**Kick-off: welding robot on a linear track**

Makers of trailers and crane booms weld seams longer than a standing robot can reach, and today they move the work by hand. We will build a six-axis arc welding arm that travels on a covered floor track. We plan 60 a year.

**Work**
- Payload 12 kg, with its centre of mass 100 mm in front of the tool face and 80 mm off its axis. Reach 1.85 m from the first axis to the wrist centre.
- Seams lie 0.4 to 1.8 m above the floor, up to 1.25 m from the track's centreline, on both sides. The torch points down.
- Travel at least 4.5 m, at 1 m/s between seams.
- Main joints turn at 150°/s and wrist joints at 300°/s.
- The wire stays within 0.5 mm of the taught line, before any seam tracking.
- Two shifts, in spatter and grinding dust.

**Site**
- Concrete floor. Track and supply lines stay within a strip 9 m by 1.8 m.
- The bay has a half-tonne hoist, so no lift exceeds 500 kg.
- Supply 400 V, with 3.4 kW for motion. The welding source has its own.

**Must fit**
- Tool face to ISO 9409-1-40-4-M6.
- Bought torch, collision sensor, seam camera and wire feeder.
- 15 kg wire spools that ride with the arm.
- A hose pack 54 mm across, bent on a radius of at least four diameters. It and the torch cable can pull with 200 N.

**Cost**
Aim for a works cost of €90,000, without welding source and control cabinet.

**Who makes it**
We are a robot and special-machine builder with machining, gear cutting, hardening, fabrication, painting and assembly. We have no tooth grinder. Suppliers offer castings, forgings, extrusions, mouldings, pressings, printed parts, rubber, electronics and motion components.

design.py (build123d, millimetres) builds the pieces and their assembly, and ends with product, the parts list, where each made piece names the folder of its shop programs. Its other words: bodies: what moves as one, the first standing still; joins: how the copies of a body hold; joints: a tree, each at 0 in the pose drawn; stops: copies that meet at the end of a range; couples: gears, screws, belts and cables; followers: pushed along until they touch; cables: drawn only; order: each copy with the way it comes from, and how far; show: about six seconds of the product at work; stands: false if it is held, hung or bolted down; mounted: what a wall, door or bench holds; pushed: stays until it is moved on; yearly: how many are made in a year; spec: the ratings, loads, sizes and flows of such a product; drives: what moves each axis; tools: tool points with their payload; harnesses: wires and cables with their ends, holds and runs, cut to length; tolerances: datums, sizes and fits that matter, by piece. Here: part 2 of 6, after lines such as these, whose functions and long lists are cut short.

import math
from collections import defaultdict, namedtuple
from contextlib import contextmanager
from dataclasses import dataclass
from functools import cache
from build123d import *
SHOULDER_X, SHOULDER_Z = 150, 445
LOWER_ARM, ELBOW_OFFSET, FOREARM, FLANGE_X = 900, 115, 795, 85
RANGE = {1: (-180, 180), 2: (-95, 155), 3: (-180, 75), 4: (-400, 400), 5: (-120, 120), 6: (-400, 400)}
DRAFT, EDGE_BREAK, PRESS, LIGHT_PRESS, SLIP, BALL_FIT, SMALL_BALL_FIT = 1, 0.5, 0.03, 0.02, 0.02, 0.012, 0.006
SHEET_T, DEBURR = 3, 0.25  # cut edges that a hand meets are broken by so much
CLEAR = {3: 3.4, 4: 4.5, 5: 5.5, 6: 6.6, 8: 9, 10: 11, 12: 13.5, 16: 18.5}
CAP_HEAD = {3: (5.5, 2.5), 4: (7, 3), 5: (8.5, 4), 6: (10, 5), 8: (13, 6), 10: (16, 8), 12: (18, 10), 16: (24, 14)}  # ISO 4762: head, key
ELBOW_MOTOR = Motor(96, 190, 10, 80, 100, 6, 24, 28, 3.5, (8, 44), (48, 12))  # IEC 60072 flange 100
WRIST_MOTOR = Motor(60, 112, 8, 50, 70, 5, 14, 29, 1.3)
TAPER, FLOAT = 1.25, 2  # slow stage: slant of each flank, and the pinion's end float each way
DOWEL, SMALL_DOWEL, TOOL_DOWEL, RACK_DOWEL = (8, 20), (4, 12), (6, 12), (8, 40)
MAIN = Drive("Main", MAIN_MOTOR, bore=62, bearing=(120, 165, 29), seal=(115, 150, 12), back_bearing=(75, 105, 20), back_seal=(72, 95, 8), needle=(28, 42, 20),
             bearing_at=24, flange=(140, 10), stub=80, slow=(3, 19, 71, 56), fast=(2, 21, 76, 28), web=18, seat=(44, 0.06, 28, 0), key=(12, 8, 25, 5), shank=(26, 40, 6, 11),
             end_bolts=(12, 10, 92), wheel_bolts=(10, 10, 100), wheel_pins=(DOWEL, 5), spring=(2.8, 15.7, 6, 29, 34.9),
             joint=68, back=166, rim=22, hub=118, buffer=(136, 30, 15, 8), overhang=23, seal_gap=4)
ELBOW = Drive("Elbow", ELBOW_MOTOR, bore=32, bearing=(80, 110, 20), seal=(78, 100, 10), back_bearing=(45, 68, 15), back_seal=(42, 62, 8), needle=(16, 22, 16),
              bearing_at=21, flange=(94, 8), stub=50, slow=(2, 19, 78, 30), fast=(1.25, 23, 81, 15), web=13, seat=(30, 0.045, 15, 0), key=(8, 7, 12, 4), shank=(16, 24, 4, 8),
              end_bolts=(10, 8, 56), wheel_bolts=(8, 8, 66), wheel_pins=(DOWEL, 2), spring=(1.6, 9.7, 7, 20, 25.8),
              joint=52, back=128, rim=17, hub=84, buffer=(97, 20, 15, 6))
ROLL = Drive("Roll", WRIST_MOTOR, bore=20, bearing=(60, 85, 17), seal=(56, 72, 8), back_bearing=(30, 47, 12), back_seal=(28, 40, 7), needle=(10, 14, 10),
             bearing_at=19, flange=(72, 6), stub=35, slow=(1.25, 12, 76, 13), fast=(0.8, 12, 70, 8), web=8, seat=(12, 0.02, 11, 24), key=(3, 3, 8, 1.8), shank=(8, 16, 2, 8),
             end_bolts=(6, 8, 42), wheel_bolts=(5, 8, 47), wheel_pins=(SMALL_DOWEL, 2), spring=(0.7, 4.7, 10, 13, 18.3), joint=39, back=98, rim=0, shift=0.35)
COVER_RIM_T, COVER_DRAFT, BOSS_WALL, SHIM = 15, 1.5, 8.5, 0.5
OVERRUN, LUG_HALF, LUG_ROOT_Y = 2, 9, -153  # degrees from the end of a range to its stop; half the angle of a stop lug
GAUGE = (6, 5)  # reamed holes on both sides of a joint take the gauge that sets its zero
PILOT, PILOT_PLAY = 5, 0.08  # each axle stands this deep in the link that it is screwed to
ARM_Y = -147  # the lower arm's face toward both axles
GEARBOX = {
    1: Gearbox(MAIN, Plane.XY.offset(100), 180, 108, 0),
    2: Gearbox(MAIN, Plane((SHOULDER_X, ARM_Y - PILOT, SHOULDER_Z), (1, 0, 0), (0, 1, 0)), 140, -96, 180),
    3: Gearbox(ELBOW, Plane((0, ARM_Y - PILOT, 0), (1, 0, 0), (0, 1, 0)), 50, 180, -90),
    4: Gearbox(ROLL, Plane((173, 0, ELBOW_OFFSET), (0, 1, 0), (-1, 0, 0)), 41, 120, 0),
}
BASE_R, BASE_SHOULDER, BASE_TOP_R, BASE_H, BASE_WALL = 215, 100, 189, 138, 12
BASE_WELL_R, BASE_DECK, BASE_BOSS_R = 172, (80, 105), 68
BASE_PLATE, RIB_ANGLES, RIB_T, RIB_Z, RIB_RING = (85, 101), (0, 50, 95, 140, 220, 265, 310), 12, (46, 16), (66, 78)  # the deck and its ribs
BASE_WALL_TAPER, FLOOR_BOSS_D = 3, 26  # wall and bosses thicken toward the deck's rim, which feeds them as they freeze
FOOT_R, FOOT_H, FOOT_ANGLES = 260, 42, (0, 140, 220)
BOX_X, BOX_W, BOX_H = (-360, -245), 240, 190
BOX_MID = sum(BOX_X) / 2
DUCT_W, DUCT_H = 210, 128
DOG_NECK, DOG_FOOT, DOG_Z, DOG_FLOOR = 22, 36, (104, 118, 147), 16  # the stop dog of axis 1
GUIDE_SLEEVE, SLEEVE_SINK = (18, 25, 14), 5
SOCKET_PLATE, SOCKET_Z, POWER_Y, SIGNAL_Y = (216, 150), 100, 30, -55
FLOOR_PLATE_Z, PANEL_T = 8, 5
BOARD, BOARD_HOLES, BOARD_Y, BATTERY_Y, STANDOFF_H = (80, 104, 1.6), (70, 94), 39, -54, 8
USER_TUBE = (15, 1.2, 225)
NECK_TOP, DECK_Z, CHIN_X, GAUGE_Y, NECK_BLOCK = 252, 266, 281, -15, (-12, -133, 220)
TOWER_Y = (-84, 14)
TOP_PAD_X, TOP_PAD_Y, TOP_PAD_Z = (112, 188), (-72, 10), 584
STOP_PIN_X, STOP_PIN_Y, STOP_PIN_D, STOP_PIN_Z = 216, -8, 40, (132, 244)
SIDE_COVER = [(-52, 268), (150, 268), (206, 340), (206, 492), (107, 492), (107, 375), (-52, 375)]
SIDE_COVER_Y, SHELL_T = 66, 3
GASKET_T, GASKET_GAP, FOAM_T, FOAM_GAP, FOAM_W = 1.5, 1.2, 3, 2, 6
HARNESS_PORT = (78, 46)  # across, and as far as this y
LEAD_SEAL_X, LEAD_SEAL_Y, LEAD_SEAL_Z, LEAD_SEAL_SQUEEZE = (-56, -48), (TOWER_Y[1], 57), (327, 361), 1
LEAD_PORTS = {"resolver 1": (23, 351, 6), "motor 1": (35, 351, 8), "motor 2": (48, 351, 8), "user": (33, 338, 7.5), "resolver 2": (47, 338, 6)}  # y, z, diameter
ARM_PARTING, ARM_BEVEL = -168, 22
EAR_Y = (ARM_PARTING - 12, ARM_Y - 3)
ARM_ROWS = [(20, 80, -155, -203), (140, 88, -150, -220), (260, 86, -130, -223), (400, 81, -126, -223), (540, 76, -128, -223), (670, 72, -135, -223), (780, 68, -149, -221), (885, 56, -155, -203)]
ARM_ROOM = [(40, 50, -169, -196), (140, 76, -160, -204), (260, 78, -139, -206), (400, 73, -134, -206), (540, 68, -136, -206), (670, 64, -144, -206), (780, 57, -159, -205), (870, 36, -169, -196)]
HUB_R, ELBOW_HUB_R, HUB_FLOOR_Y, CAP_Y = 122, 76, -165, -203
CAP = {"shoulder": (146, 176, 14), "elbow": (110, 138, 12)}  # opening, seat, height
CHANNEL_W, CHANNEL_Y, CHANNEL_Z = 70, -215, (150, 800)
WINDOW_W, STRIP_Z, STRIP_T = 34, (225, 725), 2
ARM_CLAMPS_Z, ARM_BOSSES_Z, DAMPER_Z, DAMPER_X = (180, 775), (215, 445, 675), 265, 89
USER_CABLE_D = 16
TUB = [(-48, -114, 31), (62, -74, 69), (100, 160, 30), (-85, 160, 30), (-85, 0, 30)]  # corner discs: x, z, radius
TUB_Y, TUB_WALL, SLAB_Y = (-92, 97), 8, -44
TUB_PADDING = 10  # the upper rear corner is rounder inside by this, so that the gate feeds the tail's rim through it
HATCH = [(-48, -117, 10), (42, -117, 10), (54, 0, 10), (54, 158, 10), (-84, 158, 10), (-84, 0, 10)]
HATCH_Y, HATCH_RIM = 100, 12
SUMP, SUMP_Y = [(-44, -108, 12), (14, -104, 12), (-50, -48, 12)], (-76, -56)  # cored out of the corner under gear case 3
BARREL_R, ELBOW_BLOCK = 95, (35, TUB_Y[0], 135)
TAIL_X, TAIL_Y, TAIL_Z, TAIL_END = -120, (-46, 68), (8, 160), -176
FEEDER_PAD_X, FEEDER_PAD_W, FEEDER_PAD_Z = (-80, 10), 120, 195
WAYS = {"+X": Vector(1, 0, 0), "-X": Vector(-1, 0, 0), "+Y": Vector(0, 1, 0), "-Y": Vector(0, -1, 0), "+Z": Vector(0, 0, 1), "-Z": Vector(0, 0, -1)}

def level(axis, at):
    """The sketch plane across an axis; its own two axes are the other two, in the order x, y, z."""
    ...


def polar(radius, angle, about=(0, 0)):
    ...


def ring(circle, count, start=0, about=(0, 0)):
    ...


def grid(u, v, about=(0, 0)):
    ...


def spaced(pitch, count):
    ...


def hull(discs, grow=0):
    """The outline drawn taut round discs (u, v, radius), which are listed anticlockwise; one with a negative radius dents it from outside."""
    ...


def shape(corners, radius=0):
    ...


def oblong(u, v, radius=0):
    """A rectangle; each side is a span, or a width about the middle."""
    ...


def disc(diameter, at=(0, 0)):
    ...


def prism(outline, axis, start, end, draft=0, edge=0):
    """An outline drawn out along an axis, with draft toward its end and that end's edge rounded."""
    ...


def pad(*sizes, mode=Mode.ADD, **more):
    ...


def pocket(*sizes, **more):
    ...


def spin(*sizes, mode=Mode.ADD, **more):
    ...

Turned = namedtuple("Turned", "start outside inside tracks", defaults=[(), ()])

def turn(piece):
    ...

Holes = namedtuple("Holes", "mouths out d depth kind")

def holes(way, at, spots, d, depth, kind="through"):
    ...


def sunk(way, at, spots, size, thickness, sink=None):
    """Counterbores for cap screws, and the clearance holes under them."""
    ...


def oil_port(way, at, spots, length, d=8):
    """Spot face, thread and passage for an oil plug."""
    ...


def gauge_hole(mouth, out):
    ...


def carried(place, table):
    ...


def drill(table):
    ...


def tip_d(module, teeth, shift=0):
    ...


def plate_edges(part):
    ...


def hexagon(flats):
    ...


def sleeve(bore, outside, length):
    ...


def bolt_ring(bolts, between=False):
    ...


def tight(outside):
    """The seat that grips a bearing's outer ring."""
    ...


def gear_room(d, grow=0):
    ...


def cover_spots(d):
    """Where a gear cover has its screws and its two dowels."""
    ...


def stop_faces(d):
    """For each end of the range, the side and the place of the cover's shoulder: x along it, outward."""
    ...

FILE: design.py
def buffer_holes(d):
    radius, across, _, thread = d.buffer
    z, lean = d.face + 4 + across / 2, math.radians(COVER_DRAFT)
    back = (d.joint - COVER_RIM_T - z) * math.tan(lean)
    return [carried(place, [Holes([Vector(radius, -side * back, z)], Vector(0, side * math.cos(lean), -math.sin(lean)), thread, 13, "tap")])[0] for side, place in stop_faces(d)]


def stop_buffer(d):
    _, across, height, thread = d.buffer
    with BuildPart() as part:
        pad(disc(across), "Z", 0, height, edge=2)
        pad(disc(thread), "Z", 0, -10)
    return part.part


def boss_top(d):
    return d.bearing_at + math.ceil(0.8 * d.bearing[2]) if d.overhang else d.recess


def rim_groove(d):
    """Inner and outer diameter of the groove in which the wheel's overhanging rim runs."""
    return d.bearing[1] + 2 * BOSS_WALL, 2 * d.room


COVER_DRAIN = holes("-Z", MAIN.joint - COVER_RIM_T + 1, [(MAIN.centres + MAIN.fast_room - 8, 0)], 12, COVER_RIM_T - 1, "tap through")
GAUGE_AT = {2: (106, -90), 3: (62, 90), 4: (BARREL_R - 0.7, 67.5)}  # radius, and angle from the link's x (on axis 4, y) toward z


def gear_cover_holes(d):
    screws, dowels = cover_spots(d)
    shaft, top, cup = [(d.centres, 0)], boss_top(d), d.bearing_at - SHIM
    n = next(n for n in GAUGE_AT if GEARBOX[n].drive is d)
    radius, angle = GAUGE_AT[n][0], -GAUGE_AT[n][1] - GEARBOX[n].lay
    table = {"cup": holes("+Z", top, [(0, 0)], tight(d.bearing[1]), top - cup, "seat"), "seal": holes("-Z", d.face, [(0, 0)], d.seal[1], d.bearing_at - d.face, "seat"),
             "needle": holes("+Z", d.recess, shaft, tight(d.needle[1]), d.needle[2] + FLOAT, "seat"),
             "dowels": holes("+Z", d.joint, dowels, DOWEL[0], *((DOWEL[1] / 2 + 1, "ream") if d is ROLL else (COVER_RIM_T, "ream through")))}
    if d is ROLL:
        heads, shanks = sunk("-Z", d.face, screws, 6, d.joint - d.face, d.joint - d.face - 13)
        return {**table, "heads": heads, "screws": shanks, "gauge": gauge_hole((*polar(radius, angle), d.face + 10), (*polar(1, angle), 0))}
    if d is MAIN:
        table.update({"drain face": COVER_DRAIN._replace(mouths=[COVER_DRAIN.mouths[0] + COVER_DRAIN.out], d=20, depth=1, kind="sink"), "drain": COVER_DRAIN})
    return {"wheel": holes("+Z", d.joint, [(0, 0)], 2 * d.room, d.joint - top, "sink"), "pinion": holes("+Z", d.joint, shaft, round(tip_d(*d.slow[:2], d.shift)) + 4, d.joint - d.recess, "sink"), **table,
            "heads": holes("-Z", d.joint - COVER_RIM_T, screws, 12, COVER_RIM_T - 13, "sink"), "screws": holes("-Z", d.joint - 13, screws, CLEAR[6], 13),
            "gauge": gauge_hole((*polar(radius, angle), d.face), (0, 0, -1))}


def cover_nose(d):
    """Holds the needle bearing; its two shoulders carry the stop buffers."""
    corners = [[(*tuple((place * Pos(x, -side * 5, 0)).position)[:2], 5) for x in (d.hub - 20, d.buffer[0] + d.buffer[1] / 2)] for side, place in stop_faces(d)]
    return hull([*corners[0], (d.centres, 0, d.needle[1] / 2 + 10), *corners[1][::-1]])


@cache
def gear_cover_casting(d):
    with BuildPart() as part:
        if d is ROLL:
            pad(disc(2 * BARREL_R), "Z", d.joint, d.face, draft=2, edge=2)
        else:
            pad(gear_room(d, d.rim), "Z", d.joint, d.joint - COVER_RIM_T, draft=2, edge=2)
            for outline in (disc(2 * d.hub), cover_nose(d)):
                pad(outline, "Z", d.joint - COVER_RIM_T, d.face, draft=COVER_DRAFT, edge=3)
            if d.overhang:  # the pinion stands in this boss
                pad(disc(round(tip_d(*d.slow[:2], d.shift)) + 18, (d.centres, 0)), "Z", d.joint - COVER_RIM_T, d.recess - 7, draft=COVER_DRAFT, edge=5)
    return part.part


def gear_cover(d):
    with BuildPart() as part:
        add(gear_cover_casting(d))
        if d.overhang:
            add(sleeve(*rim_groove(d), d.overhang).moved(Pos(0, 0, d.recess)), mode=Mode.SUBTRACT)
        drill([*gear_cover_holes(d).values(), *(buffer_holes(d) if d.buffer else ())])
    return part.part


def cover_place(box):
    return box.plane.location * Rot(0, 0, box.lay)


def shaft_place(box):
    return box.plane.location * Pos(*polar(box.drive.centres, box.lay))


def motor_place(box):
    return shaft_place(box) * Pos(*polar(box.drive.fast_centres, box.motor_way))


def motor_seat_holes(motor, at, thread=14):
    """No chamfer mill reaches the register of motor 3."""
    return [holes("+Z", at, [(0, 0)], motor.spigot, 3, "sink" if motor is ELBOW_MOTOR else "seat"), holes("+Z", at, ring(motor.pcd, 4, 45), motor.screw, thread, "tap")]


def gearbox_holes(box):
    """All that is bored in a housing for one drive."""
    d, (screws, dowels) = box.drive, cover_spots(box.drive)
    shaft, cup_end, shaft_end = [(d.centres, 0)], d.floor + d.back_bearing[2], d.shaft_end + FLOAT
    inside = [holes("-Z", d.joint, screws, 6, 14, "tap"), holes("-Z", d.joint, dowels, DOWEL[0], DOWEL[1] / 2, "ream"),
              holes("-Z", d.floor, [(0, 0)], tight(d.back_bearing[1]), cup_end - d.floor, "seat"), holes("-Z", cup_end, [(0, 0)], d.back_seal[1], d.seal_end - cup_end, "seat"),
              holes("-Z", d.seal_end, [(0, 0)], d.back_seal[0] + 4, d.back - d.seal_end, "sink"),
              holes("-Z", d.floor, shaft, tight(d.needle[1]), shaft_end - d.floor, "seat")]
    neck, depth = (d.motor.nose[0] + 2, d.motor.nose[1] + 2) if d.motor.nose else (d.motor.shaft + 4, d.motor.reach + 2)
    outside = [*motor_seat_holes(d.motor, d.back, 10 if d is ROLL else 14), holes("+Z", d.back - 3, [(0, 0)], neck, depth - 3, "sink"),
               holes("+Z", d.back - depth, [(0, 0)], round(tip_d(d.fast[0], d.fast[1], d.shift)) + 3, d.back - depth - d.fast_at + FLOAT + 1, "sink")]
    return carried(cover_place(box), inside) + carried(motor_place(box), outside)


def gearbox_room(box, past=0, stock=0):
    """Its walls and floor are milled."""
    return prism(gear_room(box.drive, -stock), "Z", box.drive.joint - past, box.drive.floor - stock).moved(cover_place(box))


def gearbox_discs(box, grow):
    """The two wheels' rooms of a drive that lies along y, as discs in x and z."""
    axis, shaft = box.plane.origin, shaft_place(box).position
    return [(axis.X, axis.Z, box.drive.room + grow), (shaft.X, shaft.Z, box.drive.fast_room + grow)]


def axle_seat_holes(d, wall):
    """Pilot and bolt holes in the link that carries an axle."""
    return [holes("+Z", PILOT, [(0, 0)], d.pilot + PILOT_PLAY, PILOT, "seat"), holes("-Z", -wall, bolt_ring(d.end_bolts), CLEAR[d.end_bolts[0]], wall)]


# ================================================================ base
WALL_BOSSES, BOX_BOSSES = [polar(BASE_R - 20, a) for a in spaced(60, 5)], [(BOX_X[0] + 20, y) for y in (-80, 80)]
FLOOR_SCREWS = WALL_BOSSES + BOX_BOSSES
LID_SCREWS = [(BOX_MID + x, y) for x in (-42, 0, 42) for y in (-106, 106)]
SOCKET_SCREWS = [(y, SOCKET_Z + z) for y in (-98, 0, 98) for z in (-66, 66)]
FOOT_SPOTS = [polar(FOOT_R, a) for a in FOOT_ANGLES]
# The stop pin pushes the dog along its T-slot until that meets the head of a screw, so axis 1 turns a little more than half round each way.
DOG_AT, DOG_SLOT = (-STOP_PIN_X, -STOP_PIN_Y), (DOG_NECK + 0.4, DOG_FOOT + 2)
DOG_TRAVEL = round((STOP_PIN_D + DOG_NECK) / 2 + STOP_PIN_X * math.radians(OVERRUN), 1)
BASE_TIE = (-96, 0, 68)
AXLE_1_WALL = GEARBOX[1].plane.origin.Z - BASE_DECK[0]
BASE_HOLES = {
    "pilot": carried(GEARBOX[1].plane.location, axle_seat_holes(MAIN, AXLE_1_WALL))[0],
    "axle": carried(GEARBOX[1].plane.location, axle_seat_holes(MAIN, AXLE_1_WALL))[1],
    "bore": holes("+Z", BASE_DECK[1] - PILOT, [(0, 0)], MAIN.bore, AXLE_1_WALL, "sink"),
    "bolt face": holes("-Z", BASE_DECK[0] - 2, [(0, 0)], 116, 2, "sink"),
    "spot faces": holes("+Z", FOOT_H + 2, FOOT_SPOTS, 38, 2, "sink"),
    "feet": holes("+Z", FOOT_H, FOOT_SPOTS, CLEAR[16], FOOT_H),
    "sleeves": holes("-Z", 0, FOOT_SPOTS[1:], GUIDE_SLEEVE[1], GUIDE_SLEEVE[2] - SLEEVE_SINK + 1, "seat"),
    "dog": holes("+Z", DOG_Z[0], [(DOG_AT[0], DOG_AT[1] + y) for y in spaced(2 * DOG_TRAVEL + DOG_FOOT + CAP_HEAD[12][0], 2)], 12, DOG_FLOOR, "tap through"),
    "gauge": gauge_hole((CHIN_X + GAUGE[0] / 2, GAUGE_Y, FOOT_H + 2), (0, 0, 1)),
    "floor": holes("-Z", FLOOR_PLATE_Z, FLOOR_SCREWS, 5, 11, "tap"),
    "tie": holes("-Z", BASE_TIE[2], [BASE_TIE[:2]], 5, 9, "tap"),
    "lid": holes("+Z", BOX_H, LID_SCREWS, 5, 11, "tap"),
    "sockets": holes("-X", BOX_X[0] - 3, SOCKET_SCREWS, 5, 15, "tap through"),
}


def base_outline(inset):
    with BuildSketch() as outline:
        Circle(BASE_R - inset)
        add(oblong((BOX_X[0] + inset, 0), DUCT_W - 2 * inset, 12))
    return outline.face()


def connector_face():
    return shape([(-110, 0), (110, 0), (106, 178), (-106, 178)])


def lid_opening():
    return oblong((BOX_X[0] + 14, BOX_X[1] - 14), BOX_W - 44, 10)


def connector_window():
    return oblong(SOCKET_PLATE[0] - 40, (SOCKET_Z - 56, SOCKET_Z + 56), 10)


def base_ribs():
    """A ring round the axle's bolts, lower at the rear where the harness passes, and ribs from it to the wall and the three feet."""
    top, wall = BASE_PLATE[0], BASE_R - BASE_WALL + 2
    with BuildPart() as part:
        pad(disc(2 * RIB_RING[1] + 40), "Z", top, top + 5)
        pad(disc(2 * RIB_RING[1] + 2), "Z", top, RIB_Z[0], draft=2, edge=3)
        fillet(part.edges().filter_by(GeomType.CIRCLE).filter_by_position(Axis.Z, top, top).sort_by(SortBy.RADIUS)[0], 8)
        pocket(disc(2 * RIB_RING[0]), "Z", RIB_Z[0], BASE_DECK[0] - 2, draft=2, edge=6)
        pocket(shape([(-55, RIB_Z[0] - 10), (55, RIB_Z[0] - 10), (22, BASE_TIE[2] - 6), (-22, BASE_TIE[2] - 6)], 6), "X", -100, -30)
        pad(disc(22, BASE_TIE[:2]), "Z", top, BASE_TIE[2], draft=2, edge=2)
        rib = prism(shape([(RIB_RING[0] + 5, RIB_Z[0] + 4), (wall, RIB_Z[1]), (wall, top + 5), (RIB_RING[0] + 5, top + 5)]), "Y", -RIB_T, RIB_T)
        rib &= prism(shape([(1.5 - RIB_T / 2, 0), (RIB_T / 2 - 1.5, 0), (RIB_T / 2 + 1, top - 4), (RIB_T / 2 + 6, top + 1), (-RIB_T / 2 - 6, top + 1), (-RIB_T / 2 - 1, top - 4)]), "X", 0, wall)
        add([rib.moved(Rot(0, 0, a)) for a in RIB_ANGLES])
    return part.part


@cache
def base_room():
    """The closed space for cables and electronics."""
    inner = BASE_R - BASE_WALL
    with BuildPart() as room:
        pad(disc(2 * inner), "Z", 0, BASE_PLATE[0], draft=BASE_WALL_TAPER, edge=10)
        pad(oblong((BOX_MID, 36 - inner), DUCT_W - 2 * BASE_WALL, 8), "Z", 0, BASE_PLATE[0] - 12, edge=4)
        pad(oblong((BOX_MID, DOG_AT[0] + 10), DUCT_W - 2 * BASE_WALL, 8), "Z", 0, DUCT_H - 10, edge=4)
        pad(oblong((BOX_X[0] + BASE_WALL, BOX_X[1] - BASE_WALL), BOX_W - 2 * BASE_WALL, 8), "Z", 20, BOX_H - 16, edge=4)
        pad(oblong((BOX_X[0] + BASE_WALL, BOX_MID + 20), DUCT_W - 2 * BASE_WALL, 8), "Z", 0, 20)
        add(base_ribs(), mode=Mode.SUBTRACT)
        pocket(oblong((BOX_X[1] + 1, DOG_AT[0] + 28), BOX_W), "Z", BASE_H, DOG_Z[0] - DOG_FLOOR, edge=4)
        for spot in WALL_BOSSES:
            pocket(disc(FLOOR_BOSS_D, spot), "Z", 0, BASE_PLATE[1], draft=-DRAFT)
        for spot in BOX_BOSSES:
            pocket(disc(FLOOR_BOSS_D, spot), "Z", 0, 30, edge=4)
        pad(base_outline(6), "Z", 0, FLOOR_PLATE_Z)
        pad(lid_opening(), "Z", BOX_H - 20, BOX_H)
        pad(connector_window(), "X", BOX_X[0] - 3, BOX_X[0] + 20)
    return room.part


def base_foot():
    with BuildPart() as foot:
        loft([level("Z", z) * hull([(140, 0, back), (x, 0, r)]) for z, back, x, r in ((0, 72, FOOT_R - 4, 42), (FOOT_H + 2, 71, FOOT_R - 4, 41), (DUCT_H - 2, 46, 162, 40))], ruled=True)
        pocket(disc(2 * BASE_WELL_R + 20), "Z", 0, BASE_H)
    return foot.part


def base_well():
    """Half the hollow in which gear cover 1 turns, round the axle's boss."""
    floor = BASE_PLATE[1]
    with BuildSketch() as profile:
        add(shape([(0, BASE_DECK[1]), (BASE_BOSS_R, BASE_DECK[1]), (BASE_BOSS_R + 14, floor), (BASE_WELL_R - 1, floor), (BASE_WELL_R + 10, BASE_H - 14), (BASE_WELL_R + 11, BASE_H + 1), (0, BASE_H + 1)]))
        fillet([v for v in profile.vertices() if v.Y < floor + 1], 8)
    return profile.face()


@cache
def base_skin():
    with BuildPart() as part:
        spin([(0, 0), (BASE_R, 0), (BASE_R - 2, BASE_SHOULDER), (BASE_TOP_R, BASE_H), (0, BASE_H)])
        fillet(part.edges().filter_by(GeomType.CIRCLE).sort_by(Axis.Z)[1], 10)
        fillet(part.edges().filter_by(GeomType.CIRCLE).sort_by(Axis.Z)[-1], 4)
        pad(oblong(BOX_X, BOX_W, 14), "Z", 0, BOX_H, draft=DRAFT)
        pad(oblong((BOX_MID, -120), DUCT_W, 10), "Z", 0, DUCT_H, draft=DRAFT, edge=6)
        pad(connector_face(), "X", BOX_X[0] + 10, BOX_X[0] - 3)
        notch = prism(hull([(FOOT_R - 22, 0, 30), (FOOT_R + 60, 0, 40)]), "Z", BASE_H, FOOT_H + 2, draft=3, edge=3)
        add([base_foot().moved(Rot(0, 0, a)) for a in FOOT_ANGLES])
        add([notch.moved(Rot(0, 0, a)) for a in FOOT_ANGLES], mode=Mode.SUBTRACT)
        spin(base_well(), mode=Mode.SUBTRACT)
    return part.part


def dog_slot(width):
    return oblong((DOG_AT[0] - width / 2, DOG_AT[0] + width / 2), DUCT_W + 30)


def make_base():
    with BuildPart() as part:
        add(base_skin())
        add(base_room(), mode=Mode.SUBTRACT)
        for width, top in zip(DOG_SLOT, (BASE_H, DOG_Z[1])):
            pocket(dog_slot(width), "Z", DOG_Z[0], top)
        drill(BASE_HOLES)
    return part.part


STOP_DOG = Turned(DOG_Z[0], [(DOG_FOOT, DOG_Z[1] - 0.2), (DOG_NECK, DOG_Z[2])])
GUIDE_SLEEVE_STEPS = Turned(0, [(GUIDE_SLEEVE[1] - SLIP, GUIDE_SLEEVE[2])], [(GUIDE_SLEEVE[0], GUIDE_SLEEVE[2])])


def make_stop_dog():
    with BuildPart() as part:
        turn(STOP_DOG)
    return part.part


def make_guide_sleeve():
    """Two locate the base on the riser, and two the riser on the carriage."""
    with BuildPart() as part:
        turn(GUIDE_SLEEVE_STEPS)
    return part.part


TUBE_SCREWS = [(0, y) for y in (-18, 18)]
FLOOR_PLATE_HOLES = {
    "rim": holes("-Z", 0, FLOOR_SCREWS, CLEAR[5], SHEET_T),
    "tube": holes("+Z", SHEET_T, [(0, 0)], USER_TUBE[0] + 1, SHEET_T),
    "tube screws": holes("+Z", SHEET_T, TUBE_SCREWS, 3, SHEET_T, "tap through"),
}
CABLE_TUBE_HOLES = [holes("+Z", SHELL_T, TUBE_SCREWS, 3.6, SHELL_T)]


def make_floor_plate():
    with BuildPart() as part:
        pad(base_outline(8), "Z", 0, SHEET_T)
        drill(FLOOR_PLATE_HOLES)
    return part.part


def make_cable_tube():
    """Leads the user's lines through axle 1; the arm's own harness lies round it."""
    with BuildPart() as part:
        pad(oblong(30, 48, 10), "Z", 0, SHELL_T)
        pad(disc(USER_TUBE[0] + 8), "Z", SHELL_T, 24, draft=10)
        pad(disc(USER_TUBE[0]), "Z", -SHEET_T - 2, USER_TUBE[2])
        pocket(disc(USER_TUBE[0] - 2 * USER_TUBE[1]), "Z", -SHEET_T - 2, USER_TUBE[2])
        drill(CABLE_TUBE_HOLES)
    return part.part


BATTERY_SCREWS = (-34, 34)
BASE_LID_HOLES = [holes("+Z", PANEL_T, LID_SCREWS, CLEAR[5], PANEL_T), holes("-Z", 0, grid(*BOARD_HOLES, (BOX_MID, BOARD_Y)), 3, PANEL_T, "tap through"),
                  holes("-Z", 0, [(BOX_MID + x, BATTERY_Y) for x in BATTERY_SCREWS], 4, PANEL_T, "tap through")]


def lid_outline():
    return oblong((BOX_X[0] + 4, BOX_X[1] - 4), BOX_W - 8, 10)


def make_base_lid():
    """Board and battery hang under it, and come out with it."""
    with BuildPart() as part:
        pad(lid_outline(), "Z", 0, PANEL_T)
        drill(BASE_LID_HOLES)
    return part.part


# The connector plate lies in its own xy plane, x to the arm's right and z toward the rear.
POWER_SCREWS, SIGNAL_SCREWS = (103, 32), (22, 22)  # size 16 B bulkhead housing; M23 square flange
CONNECTOR_PLATE_HOLES = {
    "rim": holes("+Z", PANEL_T, [(y, z - SOCKET_Z) for y, z in SOCKET_SCREWS], CLEAR[5], PANEL_T),
    "signal port": holes("+Z", PANEL_T, [(-SIGNAL_Y, 0)], 20.5, PANEL_T),
    "power": holes("+Z", PANEL_T, grid(*POWER_SCREWS, (-POWER_Y, 0)), 4, PANEL_T, "tap through"),
    "signal": holes("+Z", PANEL_T, grid(*SIGNAL_SCREWS, (-SIGNAL_Y, 0)), 3, PANEL_T, "tap through"),
    "earth": holes("-Z", 0, [(10, -38)], 5, PANEL_T, "tap through"),
}


def make_connector_plate():
    with BuildPart() as part:
        pad(oblong(*SOCKET_PLATE, 8), "Z", 0, PANEL_T)
        pocket(shape(grid(86, 36, (-POWER_Y, 0)), 2), "Z", 0, PANEL_T)
        drill(CONNECTOR_PLATE_HOLES)
    return part.part


POWER_SOCKET_HOLES = holes("+Z", 4, grid(*POWER_SCREWS), CLEAR[4], 4)
SIGNAL_SOCKET_HOLES = holes("+Z", 3, grid(*SIGNAL_SCREWS), CLEAR[3], 3)


def make_power_socket():
    # The insert, its earth screw and the adapter with two Mini-Fit headers behind it are drawn as one block
    with BuildPart() as part:
        pad(oblong(113, 43, 4), "Z", 0, 4)
        pad(oblong(93, 43, 5), "Z", 4, 28)
        pad(oblong(84, 34, 2), "Z", -12, 0)
        pocket(oblong(80, 30, 3), "Z", 14, 28)
        drill([POWER_SOCKET_HOLES])
    return part.part


def make_power_plug():
    """A hood with its gland toward +x."""
    with BuildPart() as part:
        pad(oblong(80, 30, 3), "Z", 16, 28)
        pad(oblong(93, 43, 7), "Z", 28, 84, edge=6)
        pad(disc(26, (0, 60)), "X", 40, 64)
    return part.part


def make_signal_socket():
    with BuildPart() as part:
        pad(oblong(29, 29, 3), "Z", 0, 3)
        pad(disc(23), "Z", 3, 20)
        pad(disc(20), "Z", -12, 0)
        drill([SIGNAL_SOCKET_HOLES])
    return part.part


MEASUREMENT_BOARD_HOLES = holes("+Z", BOARD[2], grid(*BOARD_HOLES), 3.2, BOARD[2])


def resolver_nets(n):
    """Excitation, sine and cosine of an axis, each with its return, and their screens."""
    return [f"EXC{1 + (n > 3)}", "GND", f"SIN{n}", "GND", f"COS{n}", "GND", "GND"]


def make_measurement_board():
    with BuildPart() as part:
        pad(oblong(*BOARD[:2]), "Z", 0, BOARD[2])
        drill([MEASUREMENT_BOARD_HOLES])
    return part.part


def make_standoff():
    with BuildPart() as part:
        pad(hexagon(5.5), "Z", 0, STANDOFF_H)
        pad(disc(3), "Z", -4, 0)
        pocket(disc(3), "Z", 1, STANDOFF_H)
    return part.part


BATTERY_HOLES = holes("+Z", 4, [(x, 0) for x in BATTERY_SCREWS], CLEAR[4], 4)


def make_battery():
    with BuildPart() as part:
        pad(oblong(78, 20, 4), "Z", 0, 4)
        pad(oblong(58, 36, 5), "Z", 0, 20, edge=4)
        drill([BATTERY_HOLES])
    return part.part


# ================================================================ frame
MOTOR_1, MOTOR_2 = motor_place(GEARBOX[1]).position, motor_place(GEARBOX[2]).position
MOTOR_1_SEAT = (MOTOR_1.X - 68, MOTOR_1.X + 68), (-34, MOTOR_1.Y + 68)
MOTOR_2_SEAT = (MOTOR_2.X - 68, MOTOR_2.X + 68), (MOTOR_2.Z - 68, MOTOR_2.Z + 68)
STOP_PAD, GAUGE_DEPTH = ((STOP_PIN_X - 26, STOP_PIN_X + 26), (-34, 13)), 14
NECK_Z = GEARBOX[1].plane.origin.Z + MAIN.joint
SIDE_COVER_SCREWS = [(-40, 304), (90, 281), (172, 319), (194, 392)]
TOP_PAD_SCREWS = grid(50, 50, (SHOULDER_X, sum(TOP_PAD_Y) / 2))
# Oil is pumped into gear case 1 at its side until it comes out above both upper bearings; the drain is in the cover
OIL_LEVEL_1 = (0, NECK_Z - MAIN.joint + MAIN.floor + MAIN.back_bearing[2] + MAIN.seal_gap / 2)
DECK_Y = (-56, 80)
LEVEL_PORT_1 = oil_port("+Y", DECK_Y[1], [OIL_LEVEL_1], DECK_Y[1] - MAIN.back_seal[1] / 2, MAIN.seal_gap - 0.5)
OIL_2 = [(215, 522), (238, 440), (60, 291)]  # filler, level and drain
FRAME_HOLES = {
    "cover": holes("+Y", TOWER_Y[1], SIDE_COVER_SCREWS, 5, 11, "tap"),
    "ties": holes("+Y", TOWER_Y[1], [(0, 312), (140, 378), (-22, 320)], 5, 9, "tap"),
    "spool": holes("+Z", TOP_PAD_Z, TOP_PAD_SCREWS, 8, 17, "tap"),
    "stop": holes("-Z", STOP_PIN_Z[1], [(STOP_PIN_X, STOP_PIN_Y)], 16, 26, "tap"),
    "user block": holes("-Y", NECK_BLOCK[1], [(NECK_BLOCK[0] + x, NECK_BLOCK[2]) for x in (-26, 26)], 5, 11, "tap"),
    "oil 1 face": holes("-Y", -126, [(55, 212)], 20, 13, "sink"),
    "oil 1": holes("-Y", -113, [(55, 212)], 12, 22, "tap through"),
    "vent 1": holes("+Z", DECK_Z, [(-MAIN.centres, -15)], 12, MAIN.back - MAIN.shaft_end - FLOAT, "tap through"),
    "dowels": carried(cover_place(GEARBOX[1]), [holes("-Z", MAIN.joint, cover_spots(MAIN)[1], 5, DECK_Z - NECK_Z)])[0],
    "oil 2 faces": holes("+Y", TOWER_Y[1], OIL_2, 20, 2, "sink"),
    "oil 2": holes("+Y", TOWER_Y[1] - 2, OIL_2, 12, MAIN.back - MAIN.floor - 2, "tap through"),
}


@cache
def frame_skin():
    tower = gearbox_discs(GEARBOX[2], MAIN.rim + 1.5)
    chin = shape([(20, 200), (128, 200), (168, STOP_PIN_Z[1] + 3), (254, STOP_PIN_Z[1] + 3), (CHIN_X, 290), (CHIN_X, SHOULDER_Z), (20, SHOULDER_Z)], 20)
    with BuildPart() as part:
        add(prism(gear_room(MAIN, MAIN.rim), "Z", MAIN.joint, NECK_TOP - NECK_Z + MAIN.joint + 2, edge=22).moved(cover_place(GEARBOX[1])))
        pocket(shape([(-140, NECK_TOP - 2.5), (0, NECK_TOP), (140, NECK_TOP - 2.5), (140, DECK_Z), (-140, DECK_Z)]), "X", -240, 140)
        for outline, right, left, edge in (
            (hull(tower), TOWER_Y[0], TOWER_Y[1], (0, 8)),
            (chin, -66, TOWER_Y[1], (16, 0)),
            (oblong(*MOTOR_2_SEAT, 12), -20, TOWER_Y[1], (4, 0)),
            (oblong((-62, 60), (236, 390), 8), -48, TOWER_Y[1], (4, 0)),
            (oblong((MOTOR_1.X - 37, MOTOR_1.X + 37), (184, 236), 10), -20, MOTOR_1.Y + 35, (0, 6)),
            (oblong((-56, 96), (234, DECK_Z), 6), *DECK_Y, (4, 4)),
            (oblong(MOTOR_1_SEAT[0], (220, DECK_Z - 2), 6), *MOTOR_1_SEAT[1], (0, 0)),
        ):
            pad(outline, "Y", 0, right, draft=DRAFT, edge=edge[0])
            pad(outline, "Y", 0, left, draft=DRAFT, edge=edge[1])
        pocket(disc(30, OIL_LEVEL_1), "Y", MAIN.room + MAIN.rim, DECK_Y[1], draft=2)
        pad(neck_pad(), "Y", -100, NECK_BLOCK[1], draft=DRAFT)
        pad(tapered(*MOTOR_1_SEAT, 2), "Z", DECK_Z - 12, DECK_Z)
        pad(tapered(TOP_PAD_X, TOP_PAD_Y), "Z", TOP_PAD_Z - 20, TOP_PAD_Z)
        pad(tapered(*STOP_PAD), "Z", STOP_PIN_Z[1] + 10, STOP_PIN_Z[1])
    return part.part


def tapered(span, across, inset=0):
    """The outline (u, y) of a machined pad that narrows to both sides of the parting at y = 0, for draft."""
    (u0, u1), (y0, y1) = (span[0] + inset, span[1] - inset), (across[0] + inset, across[1] - inset)
    a, b = [abs(y) * math.tan(math.radians(DRAFT)) for y in (y0, y1)]
    return shape([(u0 + a, y0), (u1 - a, y0), (u1, 0), (u1 - b, y1), (u0 + b, y1), (u0, 0)])


def neck_pad():
    return shape(grid(74, 30, NECK_BLOCK[::2]), 5)


def gauge_slot():
    """Takes the gauge by which axis 1 is set to zero."""
    return hull([(GAUGE_Y, z, 6.5) for z in (290, 320)])


def frame_cable_way():
    return prism(oblong(66, (DECK_Z - 4, 298), 8), "Y", TOWER_Y[1], -13)


def make_frame():
    with BuildPart() as part:
        add(frame_skin())
        add([gearbox_room(GEARBOX[1]), gearbox_room(GEARBOX[2]), frame_cable_way()], mode=Mode.SUBTRACT)
        pocket(gauge_slot(), "X", CHIN_X, CHIN_X - GAUGE_DEPTH)
        drill(gearbox_holes(GEARBOX[1]) + gearbox_holes(GEARBOX[2]))
        drill([*FRAME_HOLES.values(), *LEVEL_PORT_1])
    return part.part


FRAME_COVER_HOLES = sunk("+Y", SIDE_COVER_Y, SIDE_COVER_SCREWS, 5, SIDE_COVER_Y - TOWER_Y[1], SIDE_COVER_Y - TOWER_Y[1] - 7)


def inset(outline, amount):
    return Face(outline.outer_wire().offset_2d(-amount))


def lead_window(grow):
    return oblong((TOWER_Y[1] - 20, LEAD_SEAL_Y[1] + grow), (LEAD_SEAL_Z[0] - grow, LEAD_SEAL_Z[1] + grow), 5 + grow)


def harness_port():
    return oblong(HARNESS_PORT[0], (TOWER_Y[1] - 10, HARNESS_PORT[1]), 6)


COLLAR_SEAT = Pos(0, 0, DECK_Z) * Rot(-DRAFT, 0, 0)


def collar_outline():
    return oblong(HARNESS_PORT[0] + 2 * FOAM_W, (TOWER_Y[1], HARNESS_PORT[1] + FOAM_W))


def make_frame_cover():
    """It stands on its four bosses; its rim presses the gasket, and a channel in its rear wall takes the lead seal."""
    outline, rim = shape(SIDE_COVER, 14), TOWER_Y[1] + FOAM_GAP
    with BuildPart() as part:
        pad(outline, "Y", rim, SIDE_COVER_Y, edge=8)
        pocket(inset(outline, SHELL_T), "Y", rim + SHELL_T, SIDE_COVER_Y - SHELL_T, edge=5)
        pocket(inset(outline, FOAM_W), "Y", rim, rim + SHELL_T)
        pad(lead_window(SHELL_T), "X", LEAD_SEAL_X[0] - SHELL_T, LEAD_SEAL_X[1] + SHELL_T)
        add(prism(collar_outline(), "Z", FOAM_GAP, FOAM_GAP + SHELL_T).moved(COLLAR_SEAT))
        pocket(inset(outline, -20), "Y", TOWER_Y[1] - 30, rim)
        for spot in SIDE_COVER_SCREWS:
            pad(disc(16, spot), "Y", rim + SHELL_T, SIDE_COVER_Y - 2)
            pad(disc(10, spot), "Y", TOWER_Y[1], rim + SHELL_T)
        pocket(harness_port(), "Z", DECK_Z, DECK_Z + 10)
        pocket(lead_window(-0.4), "X", LEAD_SEAL_X[0], LEAD_SEAL_X[1] - LEAD_SEAL_SQUEEZE)
        pocket(lead_window(-SHELL_T), "X", LEAD_SEAL_X[0] - SHELL_T, LEAD_SEAL_X[1] + SHELL_T)
        drill(FRAME_COVER_HOLES)
    return part.part


def gasket(outline, opening, screws):
    with BuildPart() as part:
        pad(outline, "Z", 0, GASKET_T)
        pocket(opening, "Z", 0, GASKET_T)
        drill([holes("+Z", GASKET_T, screws, CLEAR[5], GASKET_T)])
    return part.part


def make_frame_gasket():
    """Closed-cell foam, for the cast face; it is open where the harness comes up, and runs on under the lead seal."""
    outline = shape(SIDE_COVER, 14)
    with BuildPart() as part:
        pad(outline, "Z", 0, FOAM_T)
        pocket(inset(outline, FOAM_W), "Z", 0, FOAM_T)
        pad(oblong((LEAD_SEAL_X[0] - SHELL_T, LEAD_SEAL_X[1] + SHELL_T), (LEAD_SEAL_Z[0] - SHELL_T, LEAD_SEAL_Z[1] + SHELL_T)), "Z", 0, FOAM_T)
        pocket(oblong(HARNESS_PORT[0], (DECK_Z, DECK_Z + 10)), "Z", 0, FOAM_T)
    return part.part


def make_harness_collar():
    """Closed-cell foam round the mouth of axle 1, under the frame cover."""
    with BuildPart() as part:
        pad(collar_outline(), "Z", 0, FOAM_T)
        pocket(harness_port(), "Z", 0, FOAM_T)
    return part.part


def make_lead_seal():
    # Each port is slit to the edge with a knife, and its lead laid in; the slits are not drawn
    with BuildPart() as part:
        pad(lead_window(0), "Z", *LEAD_SEAL_X)
        pocket(oblong((-20, TOWER_Y[1] + FOAM_GAP), LEAD_SEAL_Z), "Z", *LEAD_SEAL_X)
        for *at, d in LEAD_PORTS.values():
            pocket(disc(d, tuple(at)), "Z", *LEAD_SEAL_X)
    return part.part


STOP_PIN = Turned(STOP_PIN_Z[0] - STOP_PIN_Z[1], [(STOP_PIN_D, -8), (64, 0)], [(17, 0)])
STOP_PIN_SINK = holes("-Z", STOP_PIN.start, [(0, 0)], 26, 84, "sink")


def make_stop_pin():
    with BuildPart() as part:
        turn(STOP_PIN)
        drill([STOP_PIN_SINK])
    return part.part


def make_oil_plug():
    with BuildPart() as part:
        spin([(0, -10), (6, -10), (6, 0), (8.5, 0), (8.5, 3), (0, 3)])
        pocket(hexagon(6), "Z", -3, 3)
    return part.part


VESSEL_D, VESSEL_Z, VESSEL_WALL = 50, (10, 90), 2


def make_expansion_vessel():
    """Stands empty on the cold gear case 1, whose 2.5 litres of oil grow by 70 cm3 in 40 K; its cap breathes through a filter."""
    r, (low, high) = VESSEL_D / 2, VESSEL_Z
    with BuildPart() as part:
        pad(disc(12), "Z", -10, 0)
        pad(hexagon(19), "Z", 0, low)
        pad(disc(VESSEL_D), "Z", low, high, edge=3)
        pad(disc(22), "Z", high, high + 10, edge=2)
        spin([(0, -10), (3, -10), (3, low + VESSEL_WALL), (r - VESSEL_WALL, low + 2 * VESSEL_WALL), (r - VESSEL_WALL, high - VESSEL_WALL), (2, high - VESSEL_WALL), (2, high + 6), (0, high + 6)], mode=Mode.SUBTRACT)
        pocket(disc(2, (0, high + 4)), "X", -11, 11)
    return part.part


# ================================================================ lower arm
ARM_AXLE = {2: Plane((0, ARM_Y - PILOT, 0), (1, 0, 0), (0, 1, 0)).location, 3: Plane((0, ARM_Y - PILOT, LOWER_ARM), (1, 0, 0), (0, 1, 0)).location}
ARM_WALL = ARM_Y - PILOT - HUB_FLOOR_Y
STRIP_SCREWS = [(x, sum(STRIP_Z) / 2 + z) for x in (-26, 26) for z in spaced(235, 3)]
DAMPER_Y = -160
FIXTURE_Y = (-128, -125, -127, -135)  # the holes that hold the casting on the mill; set screws with sealant shut them


def cap_screws(which, z=0):
    return ring((CAP[which][0] + CAP[which][1]) / 2 - 1, 4, 45, (0, z))

LOWER_ARM_HOLES = {
    "pilot 2": carried(ARM_AXLE[2], axle_seat_holes(MAIN, ARM_WALL))[0],
    "axle 2": carried(ARM_AXLE[2], axle_seat_holes(MAIN, ARM_WALL))[1],
    "pilot 3": carried(ARM_AXLE[3], axle_seat_holes(ELBOW, ARM_WALL))[0],
    "axle 3": carried(ARM_AXLE[3], axle_seat_holes(ELBOW, ARM_WALL))[1],
    "bore 2": holes("+Y", ARM_Y - PILOT, [(0, 0)], MAIN.bore, ARM_WALL, "sink"),
    "bore 3": holes("+Y", ARM_Y - PILOT, [(0, LOWER_ARM)], ELBOW.bore, ARM_WALL, "sink"),
    "caps": holes("-Y", CAP_Y, cap_screws("shoulder") + cap_screws("elbow", LOWER_ARM), 5, 10, "tap"),
    "ties": holes("-Y", HUB_FLOOR_Y, [(0, 63), (0, LOWER_ARM - 45)], 5, 9, "tap"),
    "earth": holes("-Y", HUB_FLOOR_Y, [polar(63, 18)], 5, 9, "tap"),
    "gauge 2": holes("+Y", ARM_Y, [polar(*GAUGE_AT[2])], GAUGE[0], 36, "ream through"),
    "gauge 3": holes("+Y", ARM_Y, [polar(*GAUGE_AT[3], (0, LOWER_ARM))], GAUGE[0], ARM_Y - CAP_Y, "ream through"),
    "channel": holes("-Y", CHANNEL_Y, STRIP_SCREWS + [(x, z) for x in (-26, 26) for z in ARM_CLAMPS_Z], 5, 13, "tap through"),
    "fixture": Holes([Vector(0, y, sum(STRIP_Z) / 2 + z) for y, z in zip(FIXTURE_Y, spaced(137, 4))], WAYS["+Y"], 10, 12, "tap through"),
    "damper": holes("+X", DAMPER_X, [(DAMPER_Y, DAMPER_Z + z) for z in (-18, 18)], 6, 16, "tap through"),
}


def arm_section(z, half, inner, outer, bevel):
    """Widest at the parting, with a broad bevel on the outer face and a smaller one on the inner."""
    middle = min(ARM_PARTING, inner - 12)
    small = min(bevel, (inner - middle) * 0.45)
    side = [(half - 1.5 - small, inner), (half - 1.5, inner - small), (half, middle), (half - 1.5, outer + bevel), (half - 1.5 - bevel, outer)]
    with BuildSketch(Plane.XY.offset(z)) as section:
        add(shape(side + [(-x, y) for x, y in side[::-1]]))
        fillet([v for v in section.vertices() if abs(v.Y - middle) > 0.1], 5)
    return section.sketch.face()


def arm_bosses():
    return [(way * (66 - z / 45), z) for z in ARM_BOSSES_Z for way in (-1, 1)]


def lug_angle(n):
    """In the middle of the range, a stop lug stands opposite the nose of the gear cover."""
    return 180 - GEARBOX[n].lay + sum(RANGE[n]) / 2 * (1 if n == 2 else -1)


def lug_top(n):
    return ARM_Y - PILOT + GEARBOX[n].drive.joint - COVER_RIM_T - 6


def stop_lug(n):
    radius, about = GEARBOX[n].drive.buffer[0], (0, LOWER_ARM * (n == 3))
    return shape([polar(radius + out, lug_angle(n) + side * LUG_HALF, about) for out, side in ((-8, -1), (16, -1), (16, 1), (-8, 1))], 3)


@cache
def lower_arm_skin():
    with BuildPart() as part:
        loft([arm_section(*row, ARM_BEVEL) for row in ARM_ROWS])
        spin([(0, ARM_Y), (HUB_R - 0.5, ARM_Y), (HUB_R, ARM_PARTING), (HUB_R - 6, -174), (104, -177), (98, -194), (91, -204), (0, -204)], "Y")
        spin([(0, ARM_Y), (ELBOW_HUB_R - 0.5, ARM_Y), (ELBOW_HUB_R, ARM_PARTING), (ELBOW_HUB_R - 2, -198), (ELBOW_HUB_R - 5, -204), (0, -204)], "Y", (0, LOWER_ARM))
        for end in EAR_Y[::-1]:  # the ear that carries the lug of axis 3
            pad(hull([(0, LOWER_ARM, 56), (*polar(ELBOW.buffer[0] - 1, lug_angle(3), (0, LOWER_ARM)), 26)]), "Y", ARM_PARTING, end, draft=2, edge=2)
        for n in (2, 3):
            pad(inset(stop_lug(n), (ARM_PARTING - LUG_ROOT_Y) * math.tan(math.radians(COVER_DRAFT))), "Y", ARM_PARTING, lug_top(n), draft=COVER_DRAFT)
        pad(shape([(70, 120), (78, -38), (100, -38), (108, 18), (84, 120)], 4), "Y", ARM_PARTING, -200, draft=DRAFT)  # the blade runs out in a wedge beside the cap
        for spot in arm_bosses():
            pad(disc(20, spot), "Y", -196, -224, draft=3, edge=2)
        pad(shape([(-138, DAMPER_Z - 32), (-138, DAMPER_Z + 32), (ARM_PARTING, DAMPER_Z + 33), (-184, DAMPER_Z + 32), (-184, DAMPER_Z - 32), (ARM_PARTING, DAMPER_Z - 33)]), "X", 60, DAMPER_X)
    return part.part


def arm_window():
    return hull([(0, z, WINDOW_W / 2) for z in (STRIP_Z[0] + 35, STRIP_Z[1] - 35)])


@cache
def lower_arm_room():
    with BuildPart() as room:
        loft([arm_section(*row, 9) for row in ARM_ROOM])
        pad(disc(CAP["shoulder"][0]), "Y", -240, HUB_FLOOR_Y)
        pad(disc(CAP["elbow"][0], (0, LOWER_ARM)), "Y", -240, HUB_FLOOR_Y)
        pad(arm_window(), "Y", -240, -190)
    return room.part


def lower_arm_pockets():
    """Milled from outside: the seats of both caps, and the channel for the user's cables."""
    return [(disc(CAP["shoulder"][1]), CAP_Y), (disc(CAP["elbow"][1], (0, LOWER_ARM)), CAP_Y), (oblong(CHANNEL_W, CHANNEL_Z, 12), CHANNEL_Y)]


def make_lower_arm():
    with BuildPart() as part:
        add(lower_arm_skin())
        add(lower_arm_room(), mode=Mode.SUBTRACT)
        for outline, floor in lower_arm_pockets():
            pocket(outline, "Y", -240, floor)
        drill(LOWER_ARM_HOLES)
    return part.part


def arm_cap_holes(which):
    return sunk("+Z", CAP[which][2], cap_screws(which), 5, CAP[which][2], CAP[which][2] - 4)


CAP_WINDOWS, WINDOW_D, BLIND_Z = {"Oval": ((0, 52), 40), "Round": ((30, -52), 0)}, 22, (4, 10)  # middle, and length between centres


def cap_window(kind, grow=0):
    (x, y), length = CAP_WINDOWS[kind]
    return hull([(x + u, y, WINDOW_D / 2) for u in spaced(length, 2)], grow) if length else disc(WINDOW_D + 2 * grow, (x, y))


def blind_plug(kind):
    with BuildPart() as part:
        pad(cap_window(kind, 0.1), "Z", *BLIND_Z, edge=1)
    return part.part


def arm_cap(which):
    opening, seat, height = CAP[which]
    r = seat / 2 - 0.5
    with BuildPart() as part:
        spin([(0, 0), (r, 0), (r, 4.5), (0.68 * r, height), (0, height)])
        fillet(part.edges().filter_by(GeomType.CIRCLE).sort_by(Axis.Z)[-1], 30)
        spin([(0, 0), (opening / 2, 0), (opening / 2, 3), (0.66 * r, height - SHELL_T), (0, height - SHELL_T)], mode=Mode.SUBTRACT)
        for kind in CAP_WINDOWS if which == "shoulder" else ():  # inspection windows, shut by rubber plugs
            pad(cap_window(kind, 2), "Z", BLIND_Z[0] - 2, BLIND_Z[1] + 1.5)
            pocket(cap_window(kind), "Z", BLIND_Z[0], height)
            pocket(cap_window(kind, -2), "Z", 0, height)
        drill(arm_cap_holes(which))
    return part.part


def cap_gasket(which):
    return gasket(disc(CAP[which][1] - 1), disc(CAP[which][0]), cap_screws(which))


ARM_COVER_HOLES = [holes("+Z", STRIP_T, STRIP_SCREWS, CLEAR[5], STRIP_T)]


def make_arm_cover():
    with BuildPart() as part:
        pad(oblong(CHANNEL_W - 2, STRIP_Z, 8), "Z", 0, STRIP_T)
        chamfer(plate_edges(part), DEBURR)
        drill(ARM_COVER_HOLES)
    return part.part


CABLE_CLAMP_HOLES = [holes("+Z", 16, [(-26, 0), (26, 0)], CLEAR[5], 16)]


def make_cable_clamp():
    with BuildPart() as part:
        pad(shape([(-33, 0), (33, 0), (33, 16), (21, 16), (17, 27), (-17, 27), (-21, 16), (-33, 16)], 1.5), "Y", -11, 11)
        for x in (-9, 9):
            pocket(hull([(x, 0, USER_CABLE_D / 2), (x, 14, USER_CABLE_D / 2)]), "Y", -11, 11)
        drill(CABLE_CLAMP_HOLES)
    return part.part


USER_BLOCK_H, USER_PORT_Z, USER_GLAND_Y, USER_SOCKET_Y = 23, 14, 29, -21  # the stop lug of axis 3 passes 6 over it
USER_BLOCK_HOLES = sunk("+Z", USER_BLOCK_H, [(-26, 0), (26, 0)], 5, USER_BLOCK_H, 6)


def make_user_block():
    """The two conduits end in its glands, toward +y; opposite are a push-in coupling and an M8 socket."""
    # It is drawn without its air passage and contacts
    with BuildPart() as part:
        pad(oblong(66, 30, 4), "Z", 0, USER_BLOCK_H, edge=1)
        for x in (-9, 9):
            pad(disc(17, (x, USER_PORT_Z)), "Y", 0, USER_GLAND_Y)
            pad(disc(10, (x, USER_PORT_Z)), "Y", 0, USER_SOCKET_Y)
        drill(USER_BLOCK_HOLES)
    return part.part


DAMPER_HOLES = sunk("+Z", 18, [(0, -18), (0, 18)], 6, 18, 12)


def make_damper():
    with BuildPart() as part:
        pad(oblong(44, 62, 6), "Z", 0, 18, draft=8, edge=2)
        drill(DAMPER_HOLES)
    return part.part


# ================================================================ elbow housing
MOTOR_3, MOTOR_4 = motor_place(GEARBOX[3]).position, motor_place(GEARBOX[4]).position
ELBOW_JOINT_Y, MOTOR_3_Y = ARM_Y - PILOT + ELBOW.joint, ARM_Y - PILOT + ELBOW.back
ROLL_JOINT_X, WRIST_MOTORS_X = GEARBOX[4].plane.origin.X - ROLL.joint, GEARBOX[4].plane.origin.X - ROLL.back
BEND_MOTOR = GEARBOX[4].plane.location * Pos(0, 0, ROLL.back)
HATCH_SCREWS = [(-100, 20), (-100, 150), (-15, 174), (70, 150), (70, 20), (64.5, -54), (-81, -62)]
TAIL_SCREWS = [(y, z) for y in (TAIL_Y[0] - 7, TAIL_Y[1] + 7) for z in (TAIL_Z[0] + 100, TAIL_Z[1] - 10)] + [(20, TAIL_Z[0] - 7)]
FEEDER_PAD_SCREWS = grid(60, 70, (sum(FEEDER_PAD_X) / 2, 0))
ELBOW_HOUSING_HOLES = {
    "bend spigot": carried(BEND_MOTOR, motor_seat_holes(WRIST_MOTOR, 0))[0],
    "bend screws": carried(BEND_MOTOR, motor_seat_holes(WRIST_MOTOR, 0))[1],
    "hatch": holes("+Y", HATCH_Y, HATCH_SCREWS, 5, HATCH_Y - TUB_Y[1] + TUB_WALL, "tap through"),
    "tail": holes("-X", TAIL_X, TAIL_SCREWS, 5, 22, "tap through"),
    "feeder": holes("+Z", FEEDER_PAD_Z, FEEDER_PAD_SCREWS, 8, 15, "tap through"),
    "tie": holes("+Y", MOTOR_3_Y, [(-50, 4)], 5, 9, "tap"),
    "user block": holes("-Y", TUB_Y[0], [(ELBOW_BLOCK[0], ELBOW_BLOCK[2] + z) for z in (-26, 26)], 5, TUB_WALL, "tap through"),
    "oil face": holes("+X", 135, [(-78, -74)], 20, 4, "sink"),
    "oil": holes("+X", 131, [(-78, -74)], 12, 16, "tap through"),
}


OIL_4 = [(112, 125), (112, 54)]  # filler and drain of gear case 4
OIL_PORTS_4 = oil_port("+Y", TUB_Y[1], OIL_4, 50)


def feeder_pad():
    return tapered(FEEDER_PAD_X, (-FEEDER_PAD_W / 2, FEEDER_PAD_W / 2))


def tail_face():
    return tapered((TAIL_Z[0] - 15, TAIL_Z[1] + 12), (TAIL_Y[0] - 14, TAIL_Y[1] + 14)).mirror(Plane((0, 0, 0), z_dir=(1, -1, 0)))


@cache
def elbow_housing_skin():
    with BuildPart() as part:
        pad(hull(TUB), "Y", 0, TUB_Y[0], draft=DRAFT, edge=20)
        pad(hull(TUB), "Y", 0, TUB_Y[1], draft=DRAFT, edge=6)
        pad(hull(gearbox_discs(GEARBOX[3], ELBOW.rim + 1.8)), "Y", 0, ELBOW_JOINT_Y, draft=DRAFT)
        spin([(0, 20), (70, 20), (BARREL_R, 60), (BARREL_R, ROLL_JOINT_X), (0, ROLL_JOINT_X)], "X", (0, ELBOW_OFFSET))
        pad(hull(HATCH, HATCH_RIM), "Y", TUB_Y[1] - 4, HATCH_Y, draft=DRAFT)
        pad(feeder_pad(), "Z", FEEDER_PAD_Z - 10, FEEDER_PAD_Z)
        pad(tail_face(), "X", TAIL_X + 20, TAIL_X)
    return part.part


def motor_3_seat():
    return oblong((MOTOR_3.X - 51, MOTOR_3.X + 51), (MOTOR_3.Z - 51, MOTOR_3.Z + 51), 9)


@cache
def elbow_housing_room():
    """The motor room: all but the two gear cases."""
    x, z, r = TUB[3]
    outline = hull([*TUB[:3], (x + TUB_PADDING, z - TUB_PADDING, r + TUB_PADDING), TUB[4]], -TUB_WALL)
    with BuildPart() as room:
        pad(outline, "Y", 0, TUB_Y[0] + TUB_WALL, draft=DRAFT, edge=12)
        pad(outline, "Y", 0, TUB_Y[1] - TUB_WALL, draft=DRAFT)
        pocket(shape([(-130, -160), (140, -160), (140, 94), (-39, 94), (-94, 39), (-130, 39)], 6), "Y", TUB_Y[0], SLAB_Y)
        pocket(shape([(-66, -150), (140, -150), (140, 10), (50, 10), (28, 44), (-28, 44), (-66, 14)], 6), "Y", SLAB_Y, MOTOR_3_Y)
        pocket(disc(2 * BARREL_R + 2, (0, ELBOW_OFFSET)), "X", WRIST_MOTORS_X, ROLL_JOINT_X)
        pocket(shape(grid(66, 66, (MOTOR_4.Y, MOTOR_4.Z)), 6), "X", WRIST_MOTORS_X, ROLL_JOINT_X)
        pocket(hull([(x, z, 14) for x, z in OIL_4]), "Y", 50, TUB_Y[1])
        pad(hull(HATCH), "Y", 80, HATCH_Y)
        pad(oblong(TAIL_Y, TAIL_Z, 8), "X", TAIL_X, TAIL_X + 20)
    return room.part


def elbow_sump():
    with BuildPart() as room:
        for end in SUMP_Y:
            pad(hull(SUMP), "Y", sum(SUMP_Y) / 2, end, draft=2, edge=4)
    return room.part


def elbow_flat():
    """Where gear case 3 is faced level with the joint of gear case 4."""
    return oblong((-80, 10), (-92, -44))


def make_elbow_housing():
    with BuildPart() as part:
        add(elbow_housing_skin())
        add([elbow_housing_room(), elbow_sump(), gearbox_room(GEARBOX[3]), gearbox_room(GEARBOX[4])], mode=Mode.SUBTRACT)
        pocket(elbow_flat(), "X", ROLL_JOINT_X, ROLL_JOINT_X + 3)
        drill(gearbox_holes(GEARBOX[3]) + gearbox_holes(GEARBOX[4]))
        drill([*ELBOW_HOUSING_HOLES.values(), *OIL_PORTS_4])
    return part.part


MOTOR_COVER_HOLES = sunk("+Y", HATCH_Y + 16, HATCH_SCREWS, 5, 16, 9)


def make_motor_cover():
    """The elbow's side cover, stepped out over motor 3."""
    top = MOTOR_3_Y + ELBOW_MOTOR.length + 3
    with BuildPart() as part:
        pad(hull(HATCH, HATCH_RIM + 1), "Y", HATCH_Y, HATCH_Y + 16, edge=5)
        pad(inset(motor_3_seat(), -SHELL_T - 1), "Y", HATCH_Y, top + SHELL_T, edge=6)
        pocket(hull(HATCH, -1), "Y", HATCH_Y, HATCH_Y + 16 - SHELL_T)
        pocket(inset(motor_3_seat(), -1), "Y", HATCH_Y, top, edge=3)
        drill(MOTOR_COVER_HOLES)
    return part.part


TAIL_COVER_HOLES = [holes("-X", TAIL_X - 5, TAIL_SCREWS, CLEAR[5], 5)]


def make_tail_cover():
    opening = oblong(TAIL_Y, TAIL_Z, 16)
    with BuildPart() as part:
        pad(inset(opening, -13), "X", TAIL_X, TAIL_X - 5)
        pad(opening, "X", TAIL_X, TAIL_END, draft=2, edge=10)
        pocket(inset(opening, SHELL_T), "X", TAIL_X, TAIL_END + SHELL_T, draft=2, edge=7)
        drill(TAIL_COVER_HOLES)
    return part.part
